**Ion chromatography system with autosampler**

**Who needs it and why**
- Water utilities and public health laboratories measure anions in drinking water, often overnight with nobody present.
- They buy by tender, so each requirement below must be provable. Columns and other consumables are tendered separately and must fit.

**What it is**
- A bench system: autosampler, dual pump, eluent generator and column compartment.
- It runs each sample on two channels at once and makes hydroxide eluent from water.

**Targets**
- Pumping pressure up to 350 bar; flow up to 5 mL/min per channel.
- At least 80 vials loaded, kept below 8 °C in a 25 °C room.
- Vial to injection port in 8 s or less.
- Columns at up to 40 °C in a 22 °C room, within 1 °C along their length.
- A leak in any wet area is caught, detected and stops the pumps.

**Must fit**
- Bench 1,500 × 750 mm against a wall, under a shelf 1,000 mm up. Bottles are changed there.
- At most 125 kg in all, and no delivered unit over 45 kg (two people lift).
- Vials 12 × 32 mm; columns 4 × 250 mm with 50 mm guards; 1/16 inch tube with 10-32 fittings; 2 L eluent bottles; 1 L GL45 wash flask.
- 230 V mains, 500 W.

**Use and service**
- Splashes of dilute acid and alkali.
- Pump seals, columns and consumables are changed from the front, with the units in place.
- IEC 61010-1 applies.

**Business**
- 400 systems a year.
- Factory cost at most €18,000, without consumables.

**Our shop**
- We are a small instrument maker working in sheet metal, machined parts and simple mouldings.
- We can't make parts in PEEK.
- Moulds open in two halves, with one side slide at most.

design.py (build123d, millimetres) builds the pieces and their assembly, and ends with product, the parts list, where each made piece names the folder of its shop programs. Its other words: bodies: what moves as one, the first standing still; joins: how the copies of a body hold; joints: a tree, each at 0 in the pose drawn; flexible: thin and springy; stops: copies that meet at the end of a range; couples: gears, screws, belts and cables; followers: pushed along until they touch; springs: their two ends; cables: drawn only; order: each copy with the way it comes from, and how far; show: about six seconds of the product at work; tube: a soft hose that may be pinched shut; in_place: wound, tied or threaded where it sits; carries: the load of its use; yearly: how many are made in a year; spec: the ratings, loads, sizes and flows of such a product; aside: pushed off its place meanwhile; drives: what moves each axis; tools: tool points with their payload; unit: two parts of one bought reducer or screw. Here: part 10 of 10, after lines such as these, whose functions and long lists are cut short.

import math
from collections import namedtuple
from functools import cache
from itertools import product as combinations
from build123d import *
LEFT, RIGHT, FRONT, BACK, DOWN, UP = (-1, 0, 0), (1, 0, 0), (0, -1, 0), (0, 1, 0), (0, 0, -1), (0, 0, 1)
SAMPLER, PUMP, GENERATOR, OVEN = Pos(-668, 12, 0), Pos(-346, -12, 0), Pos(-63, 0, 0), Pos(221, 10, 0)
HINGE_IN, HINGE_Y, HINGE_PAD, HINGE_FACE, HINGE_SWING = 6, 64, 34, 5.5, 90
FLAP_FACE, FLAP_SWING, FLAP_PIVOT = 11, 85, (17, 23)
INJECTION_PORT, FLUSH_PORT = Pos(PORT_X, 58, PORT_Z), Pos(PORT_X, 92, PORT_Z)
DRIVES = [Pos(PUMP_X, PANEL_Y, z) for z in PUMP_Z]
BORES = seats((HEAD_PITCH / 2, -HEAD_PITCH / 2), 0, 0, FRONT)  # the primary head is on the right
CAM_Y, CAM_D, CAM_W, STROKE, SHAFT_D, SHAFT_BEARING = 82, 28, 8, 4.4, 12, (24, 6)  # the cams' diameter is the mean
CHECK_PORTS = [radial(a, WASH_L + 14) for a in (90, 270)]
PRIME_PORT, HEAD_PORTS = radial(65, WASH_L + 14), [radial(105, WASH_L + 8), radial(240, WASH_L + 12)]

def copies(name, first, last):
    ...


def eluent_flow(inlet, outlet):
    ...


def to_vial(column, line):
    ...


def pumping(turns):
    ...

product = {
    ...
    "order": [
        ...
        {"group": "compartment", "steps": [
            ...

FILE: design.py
            {"put": ["@compartment rear"], "from": BACK, "travel": 40},
            {"put": ["Button screw M3x6-85", "Button screw M3x6-86"], "from": DOWN, "travel": 20},
            {"group": "compartment top 1", "steps": [
                {"put": ["Compartment top-1"]},
                {"put": copies("Clinch nut", 75, 77), "from": RIGHT, "travel": 10},
                {"put": copies("Clinch nut", 78, 80), "from": LEFT, "travel": 10},
                {"put": ["Head seal-1"], "from": DOWN, "travel": 20},
            ]},
            {"put": ["@compartment top 1"], "path": [[0, 3, 0], [0, 0, 60]]},
            {"group": "compartment left side", "steps": [
                {"put": ["Compartment side-1"]},
                {"put": ["Zone pad-3"], "from": RIGHT, "travel": 10},
                {"put": ["Jamb-1"], "from": RIGHT, "travel": 20},
            ]},
            {"put": ["@compartment left side"], "from": LEFT, "travel": 20},
            {"group": "compartment right side", "steps": [
                {"put": ["Compartment side-2"]},
                {"put": ["Zone pad-4"], "from": LEFT, "travel": 10},
                {"put": ["Jamb-2"], "from": LEFT, "travel": 20},
            ]},
            {"put": ["@compartment right side"], "from": RIGHT, "travel": 20},
            {"put": [*copies("Button screw M3x6", 87, 89), *copies("Button screw M3x6", 93, 95), "Button screw M3x6-99", "Button screw M3x6-100", "Button screw M3x6-103", "Button screw M3x6-104"], "from": LEFT, "travel": 20},
            {"put": [*copies("Button screw M3x6", 90, 92), *copies("Button screw M3x6", 96, 98), "Button screw M3x6-101", "Button screw M3x6-102", "Button screw M3x6-105", "Button screw M3x6-106"], "from": RIGHT, "travel": 20},
        ]},
        {"put": ["@compartment"]},
        {"group": "generator", "steps": [
            {"put": ["Tower base-1"]},
            {"put": copies("Clinch nut", 81, 83), "from": RIGHT, "travel": 10},
            {"put": copies("Clinch nut", 84, 86), "from": LEFT, "travel": 10},
            {"put": copies("Clinch nut", 87, 90), "from": DOWN, "travel": 10},
            {"put": copies("Rubber foot", 5, 8), "from": DOWN, "travel": 10},
            {"put": ["Drain elbow-3"], "from": DOWN, "travel": 20},
            {"put": ["Slide channel-3", "Slide runner-3"], "from": UP, "travel": 30},
            {"put": ["Slide channel-4", "Slide runner-4"], "from": UP, "travel": 30},
            {"put": copies("Button screw M3x6", 107, 110), "from": DOWN, "travel": 20},
            {"put": ["Left bay wall-1"], "from": UP, "travel": 30},
            {"group": "right bay wall 1", "steps": [
                {"put": ["Right bay wall-1"]},
                {"put": copies("Clinch nut", 91, 94), "from": LEFT, "travel": 10},
            ]},
            {"put": ["@right bay wall 1"], "from": UP, "travel": 390},
            {"put": copies("Button screw M3x6", 111, 114), "from": UP, "travel": 20},
            {"group": "generator sled", "steps": [
                {"put": ["Sled-1"]},
                {"put": ["Clinch nut-95", "Clinch nut-96"], "from": BACK, "travel": 10},
                {"put": copies("Standoff", 19, 22), "from": RIGHT, "travel": 20},
                {"put": ["Generator board-1"], "from": LEFT, "travel": 190},
                {"put": copies("Button screw M3x6", 115, 118), "from": LEFT, "travel": 20},
            ]},
            {"put": ["@generator sled"], "from": UP, "travel": 380},
            {"put": copies("Button screw M3x6", 119, 122), "from": UP, "travel": 20},
            {"put": ["Drip tray-1"], "from": FRONT, "travel": 120},
            {"put": ["Button screw M3x6-123", "Button screw M3x6-124"], "from": FRONT, "travel": 20},
            {"put": ["Drip pan-1"], "from": UP, "travel": 350},
            {"group": "generator panel", "steps": [
                {"put": ["Generator panel-1"]},
                {"put": copies("Clinch nut", 106, 113), "from": BACK, "travel": 10},
                {"put": ["Clinch nut-97", "Clinch nut-98"], "from": LEFT, "travel": 10},
                {"put": ["Clinch nut-99"], "from": RIGHT, "travel": 10},
                {"put": copies("Clinch nut", 100, 105), "from": BACK, "travel": 10},
                {"put": copies("Generator edging", 1, 5), "from": FRONT, "travel": 10},
                {"put": ["Cartridge holder-1"], "from": FRONT, "travel": 10},
                {"put": copies("Button screw M3x6", 125, 127), "from": FRONT, "travel": 20},
                {"put": ["Trap column-1", "Trap column-2"], "from": FRONT, "travel": 110},
                {"put": copies("Button screw M3x8", 9, 12), "from": FRONT, "travel": 110},
                {"put": ["Gas stripper-1", "Gas stripper-2"], "from": FRONT, "travel": 110},
                {"put": copies("Button screw M3x8", 13, 16), "from": FRONT, "travel": 110},
                {"put": ["Back-pressure coil-1", "Back-pressure coil-2"], "from": FRONT, "travel": 110},
                {"put": ["Button screw M3x6-128", "Button screw M3x6-129"], "from": FRONT, "travel": 20},
                {"put": ["Leak sensor-2"], "from": FRONT, "travel": 110},
                {"put": ["Button screw M3x6-130"], "from": FRONT, "travel": 20},
                {"put": ["Cartridge-1", "Cartridge-2"], "from": UP, "travel": 270},
            ]},
            {"put": ["@generator panel"], "from": UP, "travel": 370},
            {"put": ["Button screw M3x6-131", "Button screw M3x6-132"], "from": RIGHT, "travel": 20},
            {"put": ["Button screw M3x6-133"], "from": LEFT, "travel": 20},
            {"group": "bay ceiling 1", "steps": [
                {"put": ["Bay ceiling-1"]},
                {"put": ["Clinch nut-114", "Clinch nut-115"], "from": RIGHT, "travel": 10},
                {"put": ["Clinch nut-116", "Clinch nut-117"], "from": LEFT, "travel": 10},
            ]},
            {"put": ["@bay ceiling 1"], "from": UP, "travel": 30},
            {"put": ["Button screw M3x6-134", "Button screw M3x6-135"], "from": LEFT, "travel": 20},
            {"put": ["Button screw M3x6-136", "Button screw M3x6-137"], "from": RIGHT, "travel": 20},
            {"group": "generator door", "steps": [
                {"put": ["Tower door-1"]},
                {"put": ["Badge-2"], "from": [0, -0.978, 0.206], "travel": 60},
                {"put": ["Medallion-1"], "from": [0, -1, 0.012], "travel": 30},
                {"group": "generator strip", "steps": [
                    {"put": ["Tower overlay-1"]},
                    {"put": ["Status key mat-3"], "from": [0, 0.927, -0.375], "travel": 10},
                    {"put": ["Status board-3"], "from": [0, 0.927, -0.375], "travel": 10},
                ]},
                {"put": ["@generator strip"], "from": [0, -0.927, 0.375], "travel": 60},
                {"put": ["Hinge leaf-3", "Hinge arm-3"], "from": BACK, "travel": 30},
                {"put": ["Hinge leaf-4", "Hinge arm-4"], "from": BACK, "travel": 120},
                {"put": copies("Tapping screw 2.9x9.5", 27, 30), "from": BACK, "travel": 20},
            ]},
            {"put": ["@generator door"], "from": FRONT, "travel": 110},
            {"put": copies("Button screw M3x8", 17, 20), "from": RIGHT, "travel": 20},
            {"group": "generator rear", "steps": [
                {"put": ["Tower rear panel-1"]},
                {"put": ["Clinch nut-118", "Clinch nut-119"], "from": RIGHT, "travel": 10},
                {"put": ["Clinch nut-120", "Clinch nut-121"], "from": LEFT, "travel": 10},
                {"put": ["Clinch nut-122", "Clinch nut-123"], "from": UP, "travel": 10},
                {"put": copies("Clinch nut", 124, 127), "from": FRONT, "travel": 10},
                {"put": ["Earth stud-2"], "from": BACK, "travel": 20},
                {"put": ["Power supply-3"], "from": FRONT, "travel": 30},
                {"put": copies("Button screw M3x6", 138, 141), "from": BACK, "travel": 20},
                {"put": ["Terminal cover-3"], "path": [[0, 0, -12], [0, -40, 0]]},
                {"put": ["Fan-6"], "from": FRONT, "travel": 40},
                {"put": copies("Button screw M3x30", 13, 16), "from": BACK, "travel": 40},
                {"put": copies("Nut M3", 5, 8), "from": FRONT, "travel": 10},
                {"put": ["Toothed washer-2"], "from": FRONT, "travel": 40},
                {"put": ["Earth lug-2"], "from": FRONT, "travel": 40},
                {"put": ["Nut M5-2"], "from": FRONT, "travel": 10},
                {"put": ["Mains inlet-2"], "from": BACK, "travel": 40},
                {"put": ["Button screw M3x6-142", "Button screw M3x6-143"], "from": BACK, "travel": 20},
                {"put": ["Inlet boot-2"], "from": FRONT, "travel": 40},
                {"put": ["USB socket-2"], "from": BACK, "travel": 40},
                {"put": ["Button screw M3x6-144", "Button screw M3x6-145"], "from": BACK, "travel": 20},
            ]},
            {"put": ["@generator rear"], "from": BACK, "travel": 40},
            {"put": ["Button screw M3x6-146", "Button screw M3x6-147"], "from": DOWN, "travel": 20},
            {"group": "tower top 1", "steps": [
                {"put": ["Tower top-1"]},
                {"put": copies("Clinch nut", 128, 130), "from": RIGHT, "travel": 10},
                {"put": copies("Clinch nut", 131, 133), "from": LEFT, "travel": 10},
            ]},
            {"put": ["@tower top 1"], "path": [[0, 3, 0], [0, 0, 60]]},
            {"put": ["Tower side-1"], "from": LEFT, "travel": 10},
            {"put": ["Tower side-2"], "from": RIGHT, "travel": 10},
            {"put": [*copies("Button screw M3x6", 148, 150), *copies("Button screw M3x6", 154, 156), "Button screw M3x6-160", "Button screw M3x6-161"], "from": LEFT, "travel": 20},
            {"put": [*copies("Button screw M3x6", 151, 153), *copies("Button screw M3x6", 157, 159), "Button screw M3x6-162", "Button screw M3x6-163"], "from": RIGHT, "travel": 20},
        ]},
        {"put": ["@generator"], "from": UP, "travel": 420},
        {"group": "pump", "steps": [
            {"put": ["Tower base-2"]},
            {"put": copies("Clinch nut", 134, 136), "from": RIGHT, "travel": 10},
            {"put": copies("Clinch nut", 137, 139), "from": LEFT, "travel": 10},
            {"put": copies("Clinch nut", 140, 143), "from": DOWN, "travel": 10},
            {"put": copies("Rubber foot", 9, 12), "from": DOWN, "travel": 10},
            {"put": ["Drain elbow-4"], "from": DOWN, "travel": 20},
            {"put": ["Slide channel-5", "Slide runner-5"], "from": UP, "travel": 30},
            {"put": ["Slide channel-6", "Slide runner-6"], "from": UP, "travel": 30},
            {"put": copies("Button screw M3x6", 164, 167), "from": DOWN, "travel": 20},
            {"put": ["Left bay wall-2"], "from": UP, "travel": 30},
            {"group": "right bay wall 2", "steps": [
                {"put": ["Right bay wall-2"]},
                {"put": copies("Clinch nut", 144, 147), "from": LEFT, "travel": 10},
            ]},
            {"put": ["@right bay wall 2"], "from": UP, "travel": 390},
            {"put": copies("Button screw M3x6", 168, 171), "from": UP, "travel": 20},
            {"group": "pump sled", "steps": [
                {"put": ["Sled-2"]},
                {"put": ["Clinch nut-148", "Clinch nut-149"], "from": BACK, "travel": 10},
                {"put": copies("Standoff", 23, 28), "from": RIGHT, "travel": 20},
                {"put": copies("Standoff", 29, 32), "from": RIGHT, "travel": 20},
                {"put": ["Two-axis drive board-2"], "from": LEFT, "travel": 190},
                {"put": copies("Button screw M3x6", 172, 177), "from": LEFT, "travel": 20},
                {"put": ["Pump board-1"], "from": LEFT, "travel": 190},
                {"put": copies("Button screw M3x6", 178, 181), "from": LEFT, "travel": 20},
            ]},
            {"put": ["@pump sled"], "from": UP, "travel": 380},
            {"put": copies("Button screw M3x6", 182, 185), "from": UP, "travel": 20},
            {"put": ["Drip tray-2"], "from": FRONT, "travel": 120},
            {"put": ["Button screw M3x6-186", "Button screw M3x6-187"], "from": FRONT, "travel": 20},
            {"put": ["Drip pan-2"], "from": UP, "travel": 350},
            {"group": "pump panel", "steps": [
                {"put": ["Pump panel-1"]},
                {"put": ["Clinch nut-150", "Clinch nut-151"], "from": LEFT, "travel": 10},
                {"put": ["Clinch nut-152"], "from": RIGHT, "travel": 10},
                {"put": copies("Clinch nut", 153, 162), "from": BACK, "travel": 10},
                {"put": copies("Pump edging", 1, 5), "from": FRONT, "travel": 10},
                {"put": ["Sled pull-1"], "from": FRONT, "travel": 10},
                {"put": ["Button screw M3x8-21", "Button screw M3x8-22"], "from": BACK, "travel": 20},
                {"group": "pump drive 1", "steps": [
                    {"put": ["Pump housing-1"]},
                    {"put": ["Crosshead bush-1", "Crosshead bush-2"], "from": FRONT, "travel": 60},
                    {"put": copies("Crosshead bush", 3, 4), "from": FRONT, "travel": 60},
                    {"put": ["Primary cam-1"], "from": UP, "travel": 50},
                    {"put": ["Secondary cam-1"], "from": UP, "travel": 50},
                    {"put": ["Camshaft-1"], "from": RIGHT, "travel": 100},
                    {"put": ["Set screw M4x5-1", "Set screw M4x5-2"], "from": UP, "travel": 10},
                    {"put": ["Cam bearing inner-1", "Cam bearing outer-1"], "from": LEFT, "travel": 20},
                    {"put": ["Cam bearing inner-2", "Cam bearing outer-2"], "from": RIGHT, "travel": 30},
                    {"put": ["Bearing plate-1"], "from": LEFT, "travel": 10},
                    {"put": ["Motor plate-1"], "from": RIGHT, "travel": 30},
                    {"put": copies("Button screw M3x10", 1, 4), "from": LEFT, "travel": 20},
                    {"put": copies("Button screw M3x10", 5, 8), "from": RIGHT, "travel": 20},
                    {"put": ["Home sensor-1"], "from": RIGHT, "travel": 30},
                    {"put": ["Button screw M3x12-9"], "from": RIGHT, "travel": 20},
                    {"put": ["Pump motor stator-1", "Pump motor rotor-1"], "from": LEFT, "travel": 120},
                    {"put": copies("Button screw M4x8", 1, 4), "from": RIGHT, "travel": 20},
                    {"put": ["Pump pinion-1"], "from": RIGHT, "travel": 20},
                    {"put": ["Set screw M3x4-1"], "from": UP, "travel": 10},
                    {"put": ["Pump pulley-1"], "from": RIGHT, "travel": 20},
                    {"put": ["Set screw M4x5-3"], "from": UP, "travel": 10},
                    {"put": ["Pump belt-1"], "in_place": "wound"},
                    {"group": "crosshead 1a", "steps": [
                        {"put": ["Crosshead-1"]},
                        {"put": ["Roller-1"], "from": BACK, "travel": 20},
                        {"put": ["Roller pin-1"], "from": RIGHT, "travel": 20},
                        {"put": ["Piston magnet-1"], "from": FRONT, "travel": 20},
                    ]},
                    {"put": ["@crosshead 1a"], "from": FRONT, "travel": 70},
                    {"group": "crosshead 1b", "steps": [
                        {"put": ["Crosshead-2"]},
                        {"put": ["Roller-2"], "from": BACK, "travel": 20},
                        {"put": ["Roller pin-2"], "from": RIGHT, "travel": 20},
                        {"put": ["Piston magnet-2"], "from": FRONT, "travel": 20},
                    ]},
                    {"put": ["@crosshead 1b"], "from": FRONT, "travel": 100},
                    {"put": ["Set screw M4x20-1", "Set screw M4x20-2"], "from": UP, "travel": 30},
                    {"put": ["Piston spring-1", "Piston spring-2"], "from": FRONT, "travel": 50},
                    {"put": ["Spring sleeve-1", "Spring sleeve-2"], "from": FRONT, "travel": 40},
                ]},
                {"put": ["@pump drive 1"], "from": BACK, "travel": 50},
                {"put": ["Button screw M3x8-23", "Button screw M3x8-24"], "from": FRONT, "travel": 20},
                {"put": ["Piston-1", "Piston-2"], "from": FRONT, "travel": 80},
                {"put": ["Seal washer-1", "Seal washer-2"], "from": FRONT, "travel": 50},
                {"group": "wash housing 1a", "steps": [
                    {"put": ["Wash housing-1"]},
                    {"put": ["Piston seal-1"], "from": BACK, "travel": 20},
                    {"put": ["Weep bush-1"], "from": BACK, "travel": 20},
                    {"put": ["Support ring-1"], "from": FRONT, "travel": 10},
                    {"put": ["Wash O-ring-1"], "from": FRONT, "travel": 10},
                    {"put": ["Hose barb-1"], "from": [0.174, 0, 0.985], "travel": 30},
                    {"put": ["Hose barb-2"], "from": [0.174, 0, -0.985], "travel": 30},
                ]},
                {"put": ["@wash housing 1a"], "from": FRONT, "travel": 50},
                {"group": "head 1a", "steps": [
                    {"put": ["Primary head-1"]},
                    {"put": ["Piston seal-2"], "from": BACK, "travel": 10},
                    {"put": ["Outlet check valve-1"], "from": UP, "travel": 20},
                    {"put": ["Inlet check valve-1"], "from": DOWN, "travel": 20},
                ]},
                {"put": ["@head 1a"], "from": FRONT, "travel": 30},
                {"group": "wash housing 1b", "steps": [
                    {"put": ["Wash housing-2"]},
                    {"put": ["Piston seal-3"], "from": BACK, "travel": 20},
                    {"put": ["Weep bush-2"], "from": BACK, "travel": 20},
                    {"put": ["Support ring-2"], "from": FRONT, "travel": 10},
                    {"put": ["Wash O-ring-2"], "from": FRONT, "travel": 10},
                    {"put": ["Hose barb-3"], "from": [0.174, 0, 0.985], "travel": 30},
                    {"put": ["Hose barb-4"], "from": [0.174, 0, -0.985], "travel": 30},
                ]},
                {"put": ["@wash housing 1b"], "from": FRONT, "travel": 50},
                {"group": "head 1b", "steps": [
                    {"put": ["Secondary head-1"]},
                    {"put": ["Piston seal-4"], "from": BACK, "travel": 10},
                    {"group": "priming valve 1", "steps": [
                        {"put": ["Priming knob-1"]},
                        {"put": ["Stem O-ring-1"], "from": [-0.423, 0, -0.906], "travel": 10},
                        {"put": ["Luer barb-1"], "from": [0.423, 0, 0.906], "travel": 20},
                    ]},
                    {"put": ["@priming valve 1"], "from": [0.423, 0, 0.906], "travel": 30},
                    {"put": ["Tube fitting-5"], "from": [-0.259, 0, 0.966], "travel": 30},
                    {"put": ["Tube fitting-6"], "from": [-0.5, 0, -0.866], "travel": 30},
                    {"put": ["Pressure transducer-1"], "from": FRONT, "travel": 20},
                ]},
                {"put": ["@head 1b"], "from": FRONT, "travel": 30},
                {"put": copies("Cap screw M4x50", 1, 4), "from": FRONT, "travel": 60},
                {"group": "pump drive 2", "steps": [
                    {"put": ["Pump housing-2"]},
                    {"put": ["Crosshead bush-5", "Crosshead bush-6"], "from": FRONT, "travel": 60},
                    {"put": copies("Crosshead bush", 7, 8), "from": FRONT, "travel": 60},
                    {"put": ["Primary cam-2"], "from": UP, "travel": 50},
                    {"put": ["Secondary cam-2"], "from": UP, "travel": 50},
                    {"put": ["Camshaft-2"], "from": RIGHT, "travel": 100},
                    {"put": ["Set screw M4x5-4", "Set screw M4x5-5"], "from": UP, "travel": 10},
                    {"put": ["Cam bearing inner-3", "Cam bearing outer-3"], "from": LEFT, "travel": 20},
                    {"put": ["Cam bearing inner-4", "Cam bearing outer-4"], "from": RIGHT, "travel": 30},
                    {"put": ["Bearing plate-2"], "from": LEFT, "travel": 10},
                    {"put": ["Motor plate-2"], "from": RIGHT, "travel": 30},
                    {"put": copies("Button screw M3x10", 9, 12), "from": LEFT, "travel": 20},
                    {"put": copies("Button screw M3x10", 13, 16), "from": RIGHT, "travel": 20},
                    {"put": ["Home sensor-2"], "from": RIGHT, "travel": 30},
                    {"put": ["Button screw M3x12-10"], "from": RIGHT, "travel": 20},
                    {"put": ["Pump motor stator-2", "Pump motor rotor-2"], "from": LEFT, "travel": 120},
                    {"put": copies("Button screw M4x8", 5, 8), "from": RIGHT, "travel": 20},
                    {"put": ["Pump pinion-2"], "from": RIGHT, "travel": 20},
                    {"put": ["Set screw M3x4-2"], "from": UP, "travel": 10},
                    {"put": ["Pump pulley-2"], "from": RIGHT, "travel": 20},
                    {"put": ["Set screw M4x5-6"], "from": UP, "travel": 10},
                    {"put": ["Pump belt-2"], "in_place": "wound"},
                    {"group": "crosshead 2a", "steps": [
                        {"put": ["Crosshead-3"]},
                        {"put": ["Roller-3"], "from": BACK, "travel": 20},
                        {"put": ["Roller pin-3"], "from": RIGHT, "travel": 20},
                        {"put": ["Piston magnet-3"], "from": FRONT, "travel": 20},
                    ]},
                    {"put": ["@crosshead 2a"], "from": FRONT, "travel": 70},

                    {"group": "crosshead 2b", "steps": [
                        {"put": ["Crosshead-4"]},
                        {"put": ["Roller-4"], "from": BACK, "travel": 20},
                        {"put": ["Roller pin-4"], "from": RIGHT, "travel": 20},
                        {"put": ["Piston magnet-4"], "from": FRONT, "travel": 20},
                    ]},
                    {"put": ["@crosshead 2b"], "from": FRONT, "travel": 100},
                    {"put": ["Set screw M4x20-3", "Set screw M4x20-4"], "from": UP, "travel": 30},
                    {"put": ["Piston spring-3", "Piston spring-4"], "from": FRONT, "travel": 50},
                    {"put": ["Spring sleeve-3", "Spring sleeve-4"], "from": FRONT, "travel": 40},
                ]},
                {"put": ["@pump drive 2"], "from": BACK, "travel": 220},
                {"put": ["Button screw M3x8-25", "Button screw M3x8-26"], "from": FRONT, "travel": 20},
                {"put": ["Piston-3", "Piston-4"], "from": FRONT, "travel": 110},
                {"put": ["Seal washer-3", "Seal washer-4"], "from": FRONT, "travel": 80},
                {"group": "wash housing 2a", "steps": [
                    {"put": ["Wash housing-3"]},
                    {"put": ["Piston seal-5"], "from": BACK, "travel": 20},
                    {"put": ["Weep bush-3"], "from": BACK, "travel": 20},
                    {"put": ["Support ring-3"], "from": FRONT, "travel": 10},
                    {"put": ["Wash O-ring-3"], "from": FRONT, "travel": 10},
                    {"put": ["Hose barb-5"], "from": [0.174, 0, 0.985], "travel": 30},
                    {"put": ["Hose barb-6"], "from": [0.174, 0, -0.985], "travel": 30},
                ]},
                {"put": ["@wash housing 2a"], "from": FRONT, "travel": 70},
                {"group": "head 2a", "steps": [
                    {"put": ["Primary head-2"]},
                    {"put": ["Piston seal-6"], "from": BACK, "travel": 10},
                    {"put": ["Outlet check valve-2"], "from": UP, "travel": 20},
                    {"put": ["Inlet check valve-2"], "from": DOWN, "travel": 20},
                ]},
                {"put": ["@head 2a"], "from": FRONT, "travel": 50},
                {"group": "wash housing 2b", "steps": [
                    {"put": ["Wash housing-4"]},
                    {"put": ["Piston seal-7"], "from": BACK, "travel": 20},
                    {"put": ["Weep bush-4"], "from": BACK, "travel": 20},
                    {"put": ["Support ring-4"], "from": FRONT, "travel": 10},
                    {"put": ["Wash O-ring-4"], "from": FRONT, "travel": 10},
                    {"put": ["Hose barb-7"], "from": [0.174, 0, 0.985], "travel": 30},
                    {"put": ["Hose barb-8"], "from": [0.174, 0, -0.985], "travel": 30},
                ]},
                {"put": ["@wash housing 2b"], "from": FRONT, "travel": 70},
                {"group": "head 2b", "steps": [
                    {"put": ["Secondary head-2"]},
                    {"put": ["Piston seal-8"], "from": BACK, "travel": 10},
                    {"group": "priming valve 2", "steps": [
                        {"put": ["Priming knob-2"]},
                        {"put": ["Stem O-ring-2"], "from": [-0.423, 0, -0.906], "travel": 10},
                        {"put": ["Luer barb-2"], "from": [0.423, 0, 0.906], "travel": 20},
                    ]},
                    {"put": ["@priming valve 2"], "from": [0.423, 0, 0.906], "travel": 30},
                    {"put": ["Tube fitting-7"], "from": [-0.259, 0, 0.966], "travel": 30},
                    {"put": ["Tube fitting-8"], "from": [-0.5, 0, -0.866], "travel": 30},
                    {"put": ["Pressure transducer-2"], "from": FRONT, "travel": 20},
                ]},
                {"put": ["@head 2b"], "from": FRONT, "travel": 50},
                {"put": copies("Cap screw M4x50", 5, 8), "from": FRONT, "travel": 60},
                {"put": ["Vacuum degasser-1", "Vacuum degasser-2"], "from": BACK, "travel": 200},
                {"put": copies("Button screw M3x6", 188, 195), "from": FRONT, "travel": 20},
                {"put": copies("Port plug", 1, 6), "from": FRONT, "travel": 60},
                {"put": ["Proportioning valve-1", "Proportioning valve-2"], "from": BACK, "travel": 200},
                {"put": copies("Button screw M3x6", 196, 199), "from": FRONT, "travel": 20},
                {"put": ["Mixer clip-1", "Mixer clip-2"], "from": FRONT, "travel": 70},
                {"put": ["Button screw M3x6-200", "Button screw M3x6-201"], "from": FRONT, "travel": 20},
                {"put": ["Mixer-1", "Mixer-2"], "from": FRONT, "travel": 60},
                {"put": ["Column clip-7", "Column clip-8"], "from": FRONT, "travel": 70},
                {"put": ["Button screw M3x6-202", "Button screw M3x6-203"], "from": FRONT, "travel": 20},
                {"put": ["Luer socket-1", "Luer socket-2"], "from": FRONT, "travel": 60},
                {"group": "wash pump", "steps": [
                    {"put": ["Wash pump plate-1"]},
                    {"put": ["Clinch nut-163", "Clinch nut-164"], "from": BACK, "travel": 10},
                    {"put": ["Wash motor-1", "Wash motor shaft-1"], "from": BACK, "travel": 30},
                    {"put": ["Button screw M3x6-204", "Button screw M3x6-205"], "from": FRONT, "travel": 20},
                    {"group": "wash rotor", "steps": [
                        {"put": ["Wash rotor-1"]},
                        {"put": ["Wash roller-1", "Wash roller-2"], "from": RIGHT, "travel": 20},
                        {"put": ["Wash roller-3", "Wash roller-4"], "from": LEFT, "travel": 20},
                        {"put": copies("Wash pin", 1, 4), "from": FRONT, "travel": 20},
                    ]},
                    {"put": ["@wash rotor"], "from": FRONT, "travel": 20},
                    {"put": ["Set screw M3x8-1"], "from": RIGHT, "travel": 20},
                    {"put": ["Wash tube-1"], "in_place": "threaded"},
                    {"put": ["Wash shoe-1"], "from": RIGHT, "travel": 30},
                    {"put": ["Button screw M3x16-1", "Button screw M3x16-2"], "from": FRONT, "travel": 30},
                ]},
                {"put": ["@wash pump"], "from": FRONT, "travel": 120},
                {"put": copies("Button screw M3x6", 206, 208), "from": FRONT, "travel": 20},
                {"put": ["Wash bottle rack-1"], "from": FRONT, "travel": 70},
                {"put": ["Button screw M3x6-209", "Button screw M3x6-210"], "from": FRONT, "travel": 20},
                {"put": ["Seal wash bottle-1"], "path": [[0, 0, 16], [0, -90, 0]]},
                {"put": ["Leak sensor-3"], "from": FRONT, "travel": 70},
                {"put": ["Button screw M3x6-211"], "from": FRONT, "travel": 20},
            ]},
            {"put": ["@pump panel"], "from": UP, "travel": 370},
            {"put": ["Button screw M3x6-212", "Button screw M3x6-213"], "from": RIGHT, "travel": 20},
            {"put": ["Button screw M3x6-214"], "from": LEFT, "travel": 20},
            {"group": "bay ceiling 2", "steps": [
                {"put": ["Bay ceiling-2"]},
                {"put": ["Clinch nut-165", "Clinch nut-166"], "from": RIGHT, "travel": 10},
                {"put": ["Clinch nut-167", "Clinch nut-168"], "from": LEFT, "travel": 10},
            ]},
            {"put": ["@bay ceiling 2"], "from": UP, "travel": 30},
            {"put": ["Button screw M3x6-215", "Button screw M3x6-216"], "from": LEFT, "travel": 20},
            {"put": ["Button screw M3x6-217", "Button screw M3x6-218"], "from": RIGHT, "travel": 20},
            {"group": "pump door", "steps": [
                {"put": ["Tower door-2"]},
                {"put": ["Badge-3"], "from": [0, -0.978, 0.206], "travel": 60},
                {"put": ["Medallion-2"], "from": [0, -1, 0.012], "travel": 30},
                {"group": "pump strip", "steps": [
                    {"put": ["Tower overlay-2"]},
                    {"put": ["Status key mat-4"], "from": [0, 0.927, -0.375], "travel": 10},
                    {"put": ["Status board-4"], "from": [0, 0.927, -0.375], "travel": 10},
                ]},
                {"put": ["@pump strip"], "from": [0, -0.927, 0.375], "travel": 60},
                {"put": ["Hinge leaf-5", "Hinge arm-5"], "from": BACK, "travel": 30},
                {"put": ["Hinge leaf-6", "Hinge arm-6"], "from": BACK, "travel": 120},
                {"put": copies("Tapping screw 2.9x9.5", 31, 34), "from": BACK, "travel": 20},
            ]},
            {"put": ["@pump door"], "from": FRONT, "travel": 110},
            {"put": copies("Button screw M3x8", 27, 30), "from": RIGHT, "travel": 20},
            {"group": "pump rear", "steps": [
                {"put": ["Tower rear panel-2"]},
                {"put": ["Clinch nut-169", "Clinch nut-170"], "from": RIGHT, "travel": 10},
                {"put": ["Clinch nut-171", "Clinch nut-172"], "from": LEFT, "travel": 10},
                {"put": ["Clinch nut-173", "Clinch nut-174"], "from": UP, "travel": 10},
                {"put": copies("Clinch nut", 175, 178), "from": FRONT, "travel": 10},
                {"put": ["Earth stud-3"], "from": BACK, "travel": 20},
                {"put": ["Power supply-4"], "from": FRONT, "travel": 30},
                {"put": copies("Button screw M3x6", 219, 222), "from": BACK, "travel": 20},
                {"put": ["Terminal cover-4"], "path": [[0, 0, -12], [0, -40, 0]]},
                {"put": ["Fan-7"], "from": FRONT, "travel": 40},
                {"put": copies("Button screw M3x30", 17, 20), "from": BACK, "travel": 40},
                {"put": copies("Nut M3", 9, 12), "from": FRONT, "travel": 10},
                {"put": ["Toothed washer-3"], "from": FRONT, "travel": 40},
                {"put": ["Earth lug-3"], "from": FRONT, "travel": 40},
                {"put": ["Nut M5-3"], "from": FRONT, "travel": 10},
                {"put": ["Mains inlet-3"], "from": BACK, "travel": 40},
                {"put": ["Button screw M3x6-223", "Button screw M3x6-224"], "from": BACK, "travel": 20},
                {"put": ["Inlet boot-3"], "from": FRONT, "travel": 40},
                {"put": ["USB socket-3"], "from": BACK, "travel": 40},
                {"put": ["Button screw M3x6-225", "Button screw M3x6-226"], "from": BACK, "travel": 20},
            ]},
            {"put": ["@pump rear"], "from": BACK, "travel": 40},
            {"put": ["Button screw M3x6-227", "Button screw M3x6-228"], "from": DOWN, "travel": 20},
            {"group": "tower top 2", "steps": [
                {"put": ["Tower top-2"]},
                {"put": copies("Clinch nut", 179, 181), "from": RIGHT, "travel": 10},
                {"put": copies("Clinch nut", 182, 184), "from": LEFT, "travel": 10},
            ]},
            {"put": ["@tower top 2"], "path": [[0, 3, 0], [0, 0, 60]]},
            {"put": ["Tower side-3"], "from": LEFT, "travel": 10},
            {"put": ["Tower side-4"], "from": RIGHT, "travel": 10},
            {"put": [*copies("Button screw M3x6", 229, 231), *copies("Button screw M3x6", 235, 237), "Button screw M3x6-241", "Button screw M3x6-242"], "from": LEFT, "travel": 20},
            {"put": [*copies("Button screw M3x6", 232, 234), *copies("Button screw M3x6", 238, 240), "Button screw M3x6-243", "Button screw M3x6-244"], "from": RIGHT, "travel": 20},
        ]},
        {"put": ["@pump"], "from": UP, "travel": 420},
        {"group": "sampler", "steps": [
            {"group": "deck", "steps": [
                {"put": ["Sampler deck-1"]},
                {"put": copies("Clinch nut", 224, 225), "from": DOWN, "travel": 10},
                {"put": ["X chain end-1"], "from": UP, "travel": 90},
                {"put": copies("Button screw M3x6", 293, 294), "from": UP, "travel": 90},
                {"put": copies("Clinch nut", 185, 187), "from": RIGHT, "travel": 10},
                {"put": copies("Clinch nut", 188, 190), "from": LEFT, "travel": 10},
                {"put": ["Clinch nut-191", "Clinch nut-192"], "from": DOWN, "travel": 10},
                {"put": ["Flat edging-1", "Flat edging-2"], "from": UP, "travel": 10},
                {"put": ["Deck drip pan-1"], "from": UP, "travel": 110},
                {"put": ["Door interlock-1"], "from": BACK, "travel": 40},
                {"put": ["Button screw M3x6-245", "Button screw M3x6-246"], "from": FRONT, "travel": 20},
                {"put": ["Door bumper-1"], "from": FRONT, "travel": 10},
                {"put": ["Sill-1"], "from": FRONT, "travel": 10},
                {"put": ["Tapping screw 2.9x9.5-35", "Tapping screw 2.9x9.5-36"], "from": BACK, "travel": 20},
                {"put": ["Power key-1"], "from": FRONT, "travel": 40},
                {"put": ["Thin nut M10-1"], "from": BACK, "travel": 10},
                {"put": ["Heat sink-5"], "from": DOWN, "travel": 30},
                {"put": ["Button screw M3x8-31", "Button screw M3x8-32"], "from": UP, "travel": 20},
                {"put": ["Peltier module-3"], "from": UP, "travel": 50},
                {"put": ["Cold block-1"], "from": UP, "travel": 40},
                {"put": ["Cap screw M3x16-1", "Cap screw M3x16-2"], "from": DOWN, "travel": 30},
                {"put": ["Fan-8"], "from": DOWN, "travel": 10},
                {"put": ["Button screw M3x30-21", "Button screw M3x30-22"], "from": DOWN, "travel": 40},
                {"put": ["Collar pad-1"], "from": UP, "travel": 90},
                {"put": ["Bed pad-1"], "from": UP, "travel": 80},
                {"put": ["Bed pad-2"], "from": UP, "travel": 70},
                {"group": "tray bed", "steps": [
                    {"put": ["Tray bed-1"]},
                    {"put": ["Clinch nut-193", "Clinch nut-194"], "from": FRONT, "travel": 10},
                    {"put": ["Tray pin-1", "Tray pin-2"], "from": DOWN, "travel": 10},
                    {"put": ["Thermistor-3"], "from": BACK, "travel": 10},
                    {"put": ["Thermal cut-out-3"], "from": BACK, "travel": 10},
                    {"put": ["Button screw M3x6-247", "Button screw M3x6-248"], "from": BACK, "travel": 20},
                ]},
                {"put": ["@tray bed"], "from": UP, "travel": 10},
                {"put": ["Button screw M3x8-33", "Button screw M3x8-34"], "from": UP, "travel": 30},
                {"group": "ports", "steps": [
                    {"put": ["Port stand-1"]},
                    {"put": ["Clinch nut-195"], "from": RIGHT, "travel": 10},
                    {"put": ["Leak sensor-4"], "from": LEFT, "travel": 40},
                    {"put": ["Button screw M3x6-249"], "from": LEFT, "travel": 20},
                    {"put": ["Injection port-1"], "from": UP, "travel": 20},
                    {"put": ["Flush port-1"], "from": UP, "travel": 40},
                    {"put": ["Thin nut M10-2", "Thin nut M10-3"], "from": DOWN, "travel": 10},
                    {"put": ["Tube fitting-9", "Tube fitting-10"], "from": DOWN, "travel": 30},
                ]},
                {"put": ["@ports"], "from": UP, "travel": 70},
                {"put": ["Button screw M3x6-250", "Button screw M3x6-251"], "from": UP, "travel": 20},
                {"group": "vial tray", "steps": [
                    {"put": ["Vial tray-1"]},
                    {"put": ["Tray jacket-1"], "from": UP, "travel": 30},
                    {"put": ["Tray jacket-2"], "from": UP, "travel": 20},
                    {"put": ["Tray pad-1"], "from": UP, "travel": 10},
                    {"put": copies("Tray spacer", 1, 4), "from": UP, "travel": 10},
                    {"put": ["Tray grid-1"], "from": UP, "travel": 10},
                    {"put": copies("Button screw M3x10", 17, 20), "from": UP, "travel": 50},
                ]},
                {"put": ["@vial tray"], "from": UP, "travel": 40},
                {"put": copies("Vial", 1, 6), "from": UP, "travel": 70},
            ]},
            {"put": ["@deck"]},
            {"group": "gantry", "steps": [
                {"put": ["Sampler bulkhead-1"]},
                {"put": ["Clinch nut-196", "Clinch nut-197"], "from": RIGHT, "travel": 10},
                {"put": ["Clinch nut-198", "Clinch nut-199"], "from": LEFT, "travel": 10},
                {"put": copies("Clinch nut", 200, 203), "from": BACK, "travel": 10},
                {"put": copies("Clinch nut", 204, 207), "from": UP, "travel": 10},
                {"put": ["Flat edging-3", "Flat edging-4"], "from": FRONT, "travel": 10},
                {"put": ["Tall edging-1", "Tall edging-2"], "from": FRONT, "travel": 10},
                {"put": copies("Standoff", 33, 38), "from": FRONT, "travel": 20},
                {"put": copies("Standoff", 39, 42), "from": FRONT, "travel": 20},
                {"put": ["Five-axis drive board-1"], "from": BACK, "travel": 20},
                {"put": copies("Button screw M3x6", 256, 261), "from": BACK, "travel": 20},
                {"put": ["Sampler board-1"], "from": BACK, "travel": 20},
                {"put": copies("Button screw M3x6", 262, 265), "from": BACK, "travel": 20},
                {"group": "gantry frame 1", "steps": [
                    {"put": ["Gantry frame-1"]},
                    {"put": ["Clinch nut-208"], "from": BACK, "travel": 10},
                ]},
                {"put": ["@gantry frame 1"], "from": FRONT, "travel": 10},
                {"put": copies("Button screw M3x6", 266, 269), "from": FRONT, "travel": 20},
                {"put": ["Arm motor stator-1", "Arm motor rotor-1"], "from": BACK, "travel": 50},
                {"put": copies("Button screw M3x6", 270, 273), "from": FRONT, "travel": 20},
                {"put": ["Arm pulley-1"], "from": FRONT, "travel": 50},
                {"put": ["Set screw M3x4-3"], "from": RIGHT, "travel": 10},
                {"put": ["Idler sleeve-1", "Idler-1"], "from": FRONT, "travel": 50},
                {"put": ["Button screw M3x25-1"], "from": FRONT, "travel": 30},
                {"put": ["Lock nut M3-1"], "from": BACK, "travel": 10},
                {"put": ["Home sensor-3"], "from": FRONT, "travel": 50},
                {"put": ["Button screw M3x8-35"], "from": FRONT, "travel": 20},
                {"group": "arm", "steps": [
                    {"put": ["X carriage-1"]},
                    {"put": ["Bushing-1", "Bushing-2"], "from": LEFT, "travel": 20},
                    {"put": ["Bushing-3", "Bushing-4"], "from": RIGHT, "travel": 20},
                    {"put": ["Belt clamp-1"], "from": BACK, "travel": 10},
                    {"put": ["Button screw M3x20-9", "Button screw M3x20-10"], "from": BACK, "travel": 30},
                    {"put": ["Home sensor-4"], "from": FRONT, "travel": 10},
                    {"put": ["Button screw M3x10-21"], "from": FRONT, "travel": 20},
                    {"put": ["Y rod-1", "Y rod-2"], "from": FRONT, "travel": 20},
                    {"put": ["Cap screw M4x16-1", "Cap screw M4x16-2"], "from": BACK, "travel": 30},
                    {"put": ["Bumper-1"], "from": FRONT, "travel": 320},
                    {"group": "needle head", "steps": [
                        {"put": ["Y carriage-1"]},
                        {"group": "y chain bracket", "steps": [
                            {"put": ["Y chain bracket-1"]},
                            {"put": copies("Clinch nut", 230, 231), "from": DOWN, "travel": 20},
                        ]},
                        {"put": ["@y chain bracket"], "from": LEFT, "travel": 10},
                        {"put": copies("Button screw M3x6", 299, 300), "from": LEFT, "travel": 30},
                        {"put": ["Y chain end-2"], "from": UP, "travel": 10},
                        {"put": copies("Button screw M3x5", 9, 10), "from": UP, "travel": 20},
                        {"put": ["Bushing-5", "Bushing-6"], "from": FRONT, "travel": 20},
                        {"put": ["Bushing-7", "Bushing-8"], "from": BACK, "travel": 20},
                        {"put": ["Belt clamp-2"], "from": UP, "travel": 10},
                        {"put": ["Button screw M3x20-11", "Button screw M3x20-12"], "from": UP, "travel": 30},
                        {"put": ["Home flag-1"], "from": LEFT, "travel": 10},
                        {"put": ["Button screw M3x8-36"], "from": LEFT, "travel": 20},
                        {"group": "z frame 1", "steps": [
                            {"put": ["Z frame-1"]},
                            {"put": ["Clinch nut-209"], "from": RIGHT, "travel": 10},
                            {"put": ["Home sensor-5"], "from": LEFT, "travel": 10},
                            {"put": ["Button screw M3x8-37"], "from": LEFT, "travel": 20},
                        ]},
                        {"put": ["@z frame 1"], "from": RIGHT, "travel": 10},
                        {"put": copies("Button screw M3x8", 38, 41), "from": RIGHT, "travel": 20},
                        {"group": "needle slide", "steps": [
                            {"put": ["Z slide-1"]},
                            {"put": ["Z motor nut-1"], "from": DOWN, "travel": 20},
                            {"put": ["Button screw M3x10-22", "Button screw M3x10-23"], "from": DOWN, "travel": 20},
                            {"put": ["Slide rod-1"], "from": UP, "travel": 120},
                        ]},
                        {"put": ["@needle slide"], "from": RIGHT, "travel": 40},
                        {"put": ["Button screw M3x8-42"], "from": DOWN, "travel": 20},
                        {"put": ["Button screw M3x8-43"], "from": UP, "travel": 20},
                        {"put": ["Z motor stator-1", "Z motor rotor-1"], "from": UP, "travel": 120},
                        {"put": copies("Cap screw M2.5x6", 1, 4), "from": DOWN, "aside": {"Z slide-1": [0, 0, -60], "Button screw M3x10-22": [0, 0, -60], "Button screw M3x10-23": [0, 0, -60], "Z motor nut-1": [0, 0, -60]}, "travel": 20},
                        {"group": "stripper foot", "steps": [
                            {"put": ["Stripper foot-1"]},
                            {"put": ["Needle guard-1"], "from": UP, "travel": 20},
                            {"put": ["Slide rod-2"], "from": UP, "travel": 60},
                            {"put": ["Cap screw M3x12-1"], "from": DOWN, "travel": 20},
                            {"put": ["Foot spring-1"], "from": UP, "travel": 130},
                        ]},
                        {"put": ["@stripper foot"], "from": DOWN, "travel": 130},
                        {"put": ["Washer M3-1"], "from": UP, "travel": 50},
                        {"put": ["Button screw M3x6-274"], "from": UP, "travel": 20},
                        {"put": ["Needle-1"], "from": UP, "travel": 170},
                    ]},
                    {"put": ["@needle head"], "from": FRONT, "travel": 100},
                    {"put": ["Bumper-2"], "from": FRONT, "travel": 20},
                    {"put": ["Arm end-1"], "from": FRONT, "travel": 10},
                    {"put": ["Cap screw M4x16-3", "Cap screw M4x16-4"], "from": FRONT, "travel": 30},
                    {"put": ["Idler sleeve-2", "Idler-2"], "from": UP, "travel": 60},
                    {"put": ["Button screw M3x25-2"], "from": UP, "travel": 30},
                    {"group": "y motor", "steps": [
                        {"put": ["Y motor bracket-1"]},
                        {"put": ["Arm motor stator-2", "Arm motor rotor-2"], "from": UP, "travel": 30},
                        {"put": copies("Button screw M3x6", 275, 278), "from": DOWN, "travel": 20},
                        {"put": ["Arm pulley-2"], "from": DOWN, "travel": 60},
                        {"put": ["Set screw M3x4-4"], "from": FRONT, "travel": 10},
                    ]},
                    {"put": ["@y motor"], "from": UP, "travel": 90},
                    {"put": ["Button screw M3x8-44", "Button screw M3x8-45"], "from": BACK, "travel": 20},
                    {"group": "chain trough", "steps": [
                        {"put": ["Chain trough-1"]},
                        {"put": copies("Clinch nut", 228, 229), "from": DOWN, "travel": 10},
                    ]},
                    {"put": ["@chain trough"], "from": LEFT, "travel": 40},
                    {"put": copies("Button screw M3x6", 297, 298), "from": FRONT, "travel": 20},
                    {"put": ["Y chain end-1"], "from": UP, "travel": 60},
                    {"put": copies("Button screw M3x5", 7, 8), "from": UP, "travel": 60},
                    {"group": "x chain bracket", "steps": [
                        {"put": ["X chain bracket-1"]},
                        {"put": copies("Clinch nut", 226, 227), "from": DOWN, "travel": 10},
                        {"put": ["X chain end-2"], "from": UP, "travel": 70},
                        {"put": copies("Button screw M3x5", 5, 6), "from": UP, "travel": 70},
                    ]},
                    {"put": ["@x chain bracket"], "from": BACK, "travel": 40},
                    {"put": copies("Button screw M3x6", 295, 296), "from": BACK, "travel": 20},
                    {"put": ["Y belt-1"], "in_place": "wound"},
                    {"put": ["X rod-1", "X rod-2"], "from": RIGHT, "travel": 270},
                    {"put": ["Bumper-3"], "from": LEFT, "travel": 10},
                ]},
                {"put": ["@arm"], "from": FRONT, "travel": 50},
                {"put": ["Button screw M4x10-1", "Button screw M4x10-2"], "from": LEFT, "travel": 20},
                {"put": ["Button screw M4x10-3", "Button screw M4x10-4"], "from": RIGHT, "travel": 20},
                {"put": ["X belt-1"], "in_place": "wound"},
            ]},
            {"put": ["@gantry"], "from": UP, "travel": 110},
            {"put": copies("Button screw M3x6", 252, 255), "from": DOWN, "travel": 20},
            {"group": "sampler rear", "steps": [
                {"put": ["Sampler rear panel-1"]},
                {"put": ["Clinch nut-210", "Clinch nut-211"], "from": RIGHT, "travel": 10},
                {"put": ["Clinch nut-212", "Clinch nut-213"], "from": LEFT, "travel": 10},
                {"put": ["Clinch nut-214", "Clinch nut-215"], "from": UP, "travel": 10},
                {"put": copies("Clinch nut", 216, 219), "from": FRONT, "travel": 10},
                {"put": ["Earth stud-4"], "from": BACK, "travel": 20},
                {"put": ["Power supply-5"], "from": FRONT, "travel": 30},
                {"put": copies("Button screw M3x6", 279, 282), "from": BACK, "travel": 20},
                {"put": ["Terminal cover-5"], "path": [[0, 0, -12], [0, -40, 0]]},
                {"put": ["Fan-9"], "from": FRONT, "travel": 40},
                {"put": copies("Button screw M3x30", 23, 26), "from": BACK, "travel": 40},
                {"put": copies("Nut M3", 13, 16), "from": FRONT, "travel": 10},
                {"put": ["Toothed washer-4"], "from": FRONT, "travel": 40},
                {"put": ["Earth lug-4"], "from": FRONT, "travel": 40},
                {"put": ["Nut M5-4"], "from": FRONT, "travel": 10},
                {"put": ["Mains inlet-4"], "from": BACK, "travel": 40},
                {"put": ["Button screw M3x6-283", "Button screw M3x6-284"], "from": BACK, "travel": 20},
                {"put": ["Inlet boot-4"], "from": FRONT, "travel": 40},
                {"put": ["USB socket-4"], "from": BACK, "travel": 40},
                {"put": ["Button screw M3x6-285", "Button screw M3x6-286"], "from": BACK, "travel": 20},
            ]},
            {"put": ["@sampler rear"], "from": BACK, "travel": 40},
            {"put": ["Button screw M3x6-287", "Button screw M3x6-288"], "from": DOWN, "travel": 20},
            {"group": "plinth", "steps": [
                {"put": ["Plinth-1"]},
                {"put": copies("Clinch nut", 220, 223), "from": DOWN, "travel": 10},
                {"put": copies("Tall foot", 1, 4), "from": DOWN, "travel": 10},
                {"put": ["Plinth front-1"], "from": FRONT, "travel": 10},
                {"put": ["Tapping screw 2.9x9.5-37", "Tapping screw 2.9x9.5-38"], "from": BACK, "travel": 20},
            ]},
            {"put": ["@plinth"], "from": DOWN, "travel": 60},
            {"put": copies("Button screw M3x6", 289, 292), "from": UP, "travel": 20},
            {"group": "sampler top", "steps": [
                {"put": ["Sampler top-1"]},
                {"put": copies("Clinch nut", 232, 234), "from": RIGHT, "travel": 10},
                {"put": copies("Clinch nut", 235, 237), "from": LEFT, "travel": 10},
                {"put": ["Grommet-5", "Grommet-6"], "from": UP, "travel": 10},
                {"put": ["Syringe pan-1"], "from": DOWN, "travel": 30},
                {"put": ["Lead collar-1"], "from": UP, "travel": 20},
                {"group": "syringe drive", "steps": [
                    {"put": ["Syringe frame-1"]},
                    {"put": copies("Clinch nut", 238, 241), "from": UP, "travel": 10},
                    {"put": copies("Clinch nut", 242, 244), "from": FRONT, "travel": 10},
                    {"put": ["Home sensor-6"], "from": BACK, "travel": 80},
                    {"put": ["Button screw M3x8-46"], "from": BACK, "travel": 20},
                    {"group": "syringe carriage", "steps": [
                        {"put": ["Syringe carriage-1"]},
                        {"put": ["Syringe motor nut-1"], "from": DOWN, "travel": 20},
                        {"put": ["Button screw M3x10-24", "Button screw M3x10-25"], "from": DOWN, "travel": 20},
                        {"put": ["Home flag-2"], "from": RIGHT, "travel": 10},
                        {"put": ["Button screw M3x8-47"], "from": RIGHT, "travel": 20},
                    ]},
                    {"put": ["@syringe carriage"], "from": BACK, "travel": 100},
                    {"put": ["Syringe rod-1"], "from": UP, "travel": 200},
                    {"group": "syringe motor", "steps": [
                        {"put": ["Syringe shelf-1"]},
                        {"put": ["Clinch nut-245", "Clinch nut-246"], "from": BACK, "travel": 10},
                        {"put": ["Syringe motor stator-1", "Syringe motor rotor-1"], "from": UP, "travel": 100},
                        {"put": copies("Button screw M3x6", 301, 304), "from": DOWN, "travel": 20},
                    ]},
                    {"put": ["@syringe motor"], "from": UP, "travel": 190},
                    {"put": ["Button screw M3x6-305", "Button screw M3x6-306"], "from": FRONT, "travel": 20},
                    {"put": ["Button screw M3x8-48"], "from": DOWN, "travel": 20},
                    {"put": ["Button screw M3x8-49"], "from": UP, "travel": 20},
                    {"put": ["Syringe valve-1", "Syringe valve rotor-1"], "from": BACK, "travel": 120},
                    {"put": ["Button screw M3x6-307", "Button screw M3x6-308"], "from": FRONT, "travel": 20},
                    {"put": ["Syringe barrel-1", "Syringe plunger-1"], "path": [[0, 0, -8], [0, -60, 0]], "aside": {"Syringe carriage-1": [0, 0, -30], "Button screw M3x10-24": [0, 0, -30], "Button screw M3x10-25": [0, 0, -30], "Home flag-2": [0, 0, -30], "Button screw M3x8-47": [0, 0, -30], "Syringe motor nut-1": [0, 0, -30]}},
                ]},
                {"put": ["@syringe drive"], "from": UP, "travel": 10},
                {"put": copies("Button screw M3x6", 309, 312), "from": DOWN, "travel": 20},
                {"put": ["Syringe housing-1"], "from": UP, "travel": 200},
                {"put": ["Button screw M3x8-50", "Button screw M3x8-51"], "from": BACK, "travel": 20},
                {"put": ["Feed fitting-1"], "from": [0.94, 0, 0.342], "travel": 30},
                {"put": ["Tube fitting-11"], "from": [-0.94, 0, 0.342], "travel": 30},
                {"put": ["Feed fitting-2"], "from": [-0.819, 0, -0.574], "travel": 30},
                {"group": "hood", "steps": [
                    {"put": ["Hood-1"]},
                    {"group": "keypad", "steps": [
                        {"put": ["Keypad panel-1"]},
                        {"put": copies("Short standoff", 1, 5), "from": [0, -0.891, 0.454], "travel": 10},
                        {"put": ["Sampler badge-1"], "from": [0, -0.891, 0.454], "travel": 10},
                        {"put": ["Display-1"], "from": [0, 0.891, -0.454], "travel": 10},
                        {"put": ["Key mat-1"], "from": [0, 0.891, -0.454], "travel": 20},
                        {"put": ["Key board-1"], "from": [0, 0.891, -0.454], "travel": 10},
                        {"put": copies("Button screw M3x6", 313, 317), "from": [0, 0.891, -0.454], "travel": 20},
                    ]},
                    {"put": ["@keypad"], "from": [0, -0.891, 0.454], "travel": 80},
                ]},
                {"put": ["@hood"], "from": UP, "travel": 310},
                {"put": copies("Tapping screw 2.9x9.5", 39, 41), "from": DOWN, "travel": 20},
                {"put": ["Bottle well-1"], "from": UP, "travel": 270},
            ]},
            {"put": ["@sampler top"], "from": UP, "travel": 100},
            {"put": ["Sampler left side-1"], "from": LEFT, "travel": 10},
            {"put": ["Sampler right side-1"], "from": RIGHT, "travel": 10},
            {"put": [*copies("Button screw M3x6", 318, 320), *copies("Button screw M3x6", 324, 326), "Button screw M3x6-330", "Button screw M3x6-331", "Button screw M3x6-334", "Button screw M3x6-335"], "from": LEFT, "travel": 20},
            {"put": [*copies("Button screw M3x6", 321, 323), *copies("Button screw M3x6", 327, 329), "Button screw M3x6-332", "Button screw M3x6-333", "Button screw M3x6-336", "Button screw M3x6-337"], "from": RIGHT, "travel": 20},
            {"group": "sampler door", "steps": [
                {"put": ["Sampler door-1"]},
                {"put": ["Window pane-1"], "from": BACK, "travel": 30},
                {"put": ["Interlock tongue-1"], "from": BACK, "travel": 30},
                {"put": ["Tapping screw 2.9x9.5-42", "Tapping screw 2.9x9.5-43"], "from": BACK, "travel": 40},
                {"put": ["Flap leaf-3", "Flap arm-3"], "from": BACK, "travel": 20},
                {"put": ["Flap leaf-4", "Flap arm-4"], "from": BACK, "travel": 60},
                {"put": copies("Tapping screw 2.9x9.5", 44, 47), "from": BACK, "travel": 20},
            ]},
            {"put": ["@sampler door"], "from": FRONT, "travel": 80},
            {"put": copies("Button screw M3x6", 338, 341), "from": RIGHT, "travel": 20},
            {"put": ["Wash flask-1"], "from": UP, "travel": 260},
            {"put": ["Flask cap-1"], "from": UP, "travel": 70},
        ]},
        {"put": ["@sampler"], "from": UP, "travel": 420},
        {"group": "caddy", "steps": [
            {"put": ["Caddy base-1"]},
            {"put": copies("Caddy foot", 1, 4), "from": DOWN, "travel": 10},
            {"put": copies("Caddy post", 1, 4), "from": UP, "travel": 10},
            {"put": copies("Button screw M3x10", 26, 29), "from": DOWN, "travel": 20},
            {"put": ["Caddy rail-1", "Caddy rail-2"], "from": UP, "travel": 30},
            {"group": "caddy liner", "steps": [
                {"put": ["Caddy liner-1"]},
                {"put": ["Caddy badge-1"], "from": [0, -1, -0.017], "travel": 10},
            ]},
            {"put": ["@caddy liner"], "from": UP, "travel": 170},
        ]},
        {"put": ["@caddy"], "from": UP, "travel": 240},
        {"group": "liner sensor", "steps": [
            {"put": ["Sensor hanger-1"]},
            {"put": ["Clinch nut-247"], "from": LEFT, "travel": 10},
            {"put": ["Leak sensor-5"], "from": RIGHT, "travel": 30},
            {"put": ["Button screw M3x6-342"], "from": RIGHT, "travel": 20},
        ]},
        {"put": ["@liner sensor"], "from": UP, "travel": 180},
        {"put": ["Eluent bottle-1"], "from": UP, "travel": 240},
        {"put": ["Blue cap-1"], "from": UP, "travel": 30},
        {"put": ["Short bottle-1"], "from": UP, "travel": 320},
        {"put": ["Blue cap-2"], "from": UP, "travel": 50},
        {"put": ["Short bottle-2"], "from": UP, "travel": 320},
        {"put": ["Grey cap-1"], "from": UP, "travel": 50},
        {"put": ["Tall bottle-1"], "from": UP, "travel": 320},
        {"put": ["End filter-1", "End filter-2"], "from": UP, "travel": 380},
        {"put": ["Feed cap-1"], "from": UP, "travel": 30},
    ],
    "show": [
        {"move": {**to_vial(4, 8), "pump door": HINGE_SWING, "generator door": HINGE_SWING, "upper door": HINGE_SWING, "lower door": FLAP_SWING, **pumping(1)}, "seconds": 1.4},
        {"move": {"needle z": -63, **pumping(2)}, "seconds": 1},
        {"move": {"syringe": -30, **pumping(2.5)}, "seconds": 0.6},
        {"move": {"needle z": 0, **pumping(3.5)}, "seconds": 0.8},
        {"move": {"needle x": 0, "needle y": INJECTION_PORT.position.Y - FLUSH_PORT.position.Y, **pumping(4.5)}, "seconds": 1.3},
        {"move": {"needle z": -67, **pumping(5.5)}, "seconds": 0.8},
        {"move": {"syringe": 0, **pumping(6)}, "seconds": 0.5},
        {"move": {"injection valve 1": 60, "injection valve 2": 60, "syringe valve": 90, **pumping(6.5)}, "seconds": 0.4},
    ],
    "carries": [{"on": ["Caddy liner-1"], "newtons": 80}],
    "spec": {
        "grams": 112000, "volts": 230, "watts": 500,
        "hot": {"Cell heater-1": 50, "Cell heater-2": 50},  # at most: a cell is held 5 to 10 K over its zone
        "work": [{"drive": f"pump {n}", "by": "motor", "out": f"piston {n}a", "travel": STROKE, "newtons": 280, "rated": 2000} for n in (1, 2)],
        "flows": [eluent_flow(head * ports[0], head * ports[1]) for drive in DRIVES
                  for head, ports in ((PUMP * drive * BORES[0], CHECK_PORTS[::-1]), (PUMP * drive * BORES[1], HEAD_PORTS))],
        "loads": [{"in": head, "bar": 350} for head in ("Primary head-1", "Secondary head-1")],
    },
}
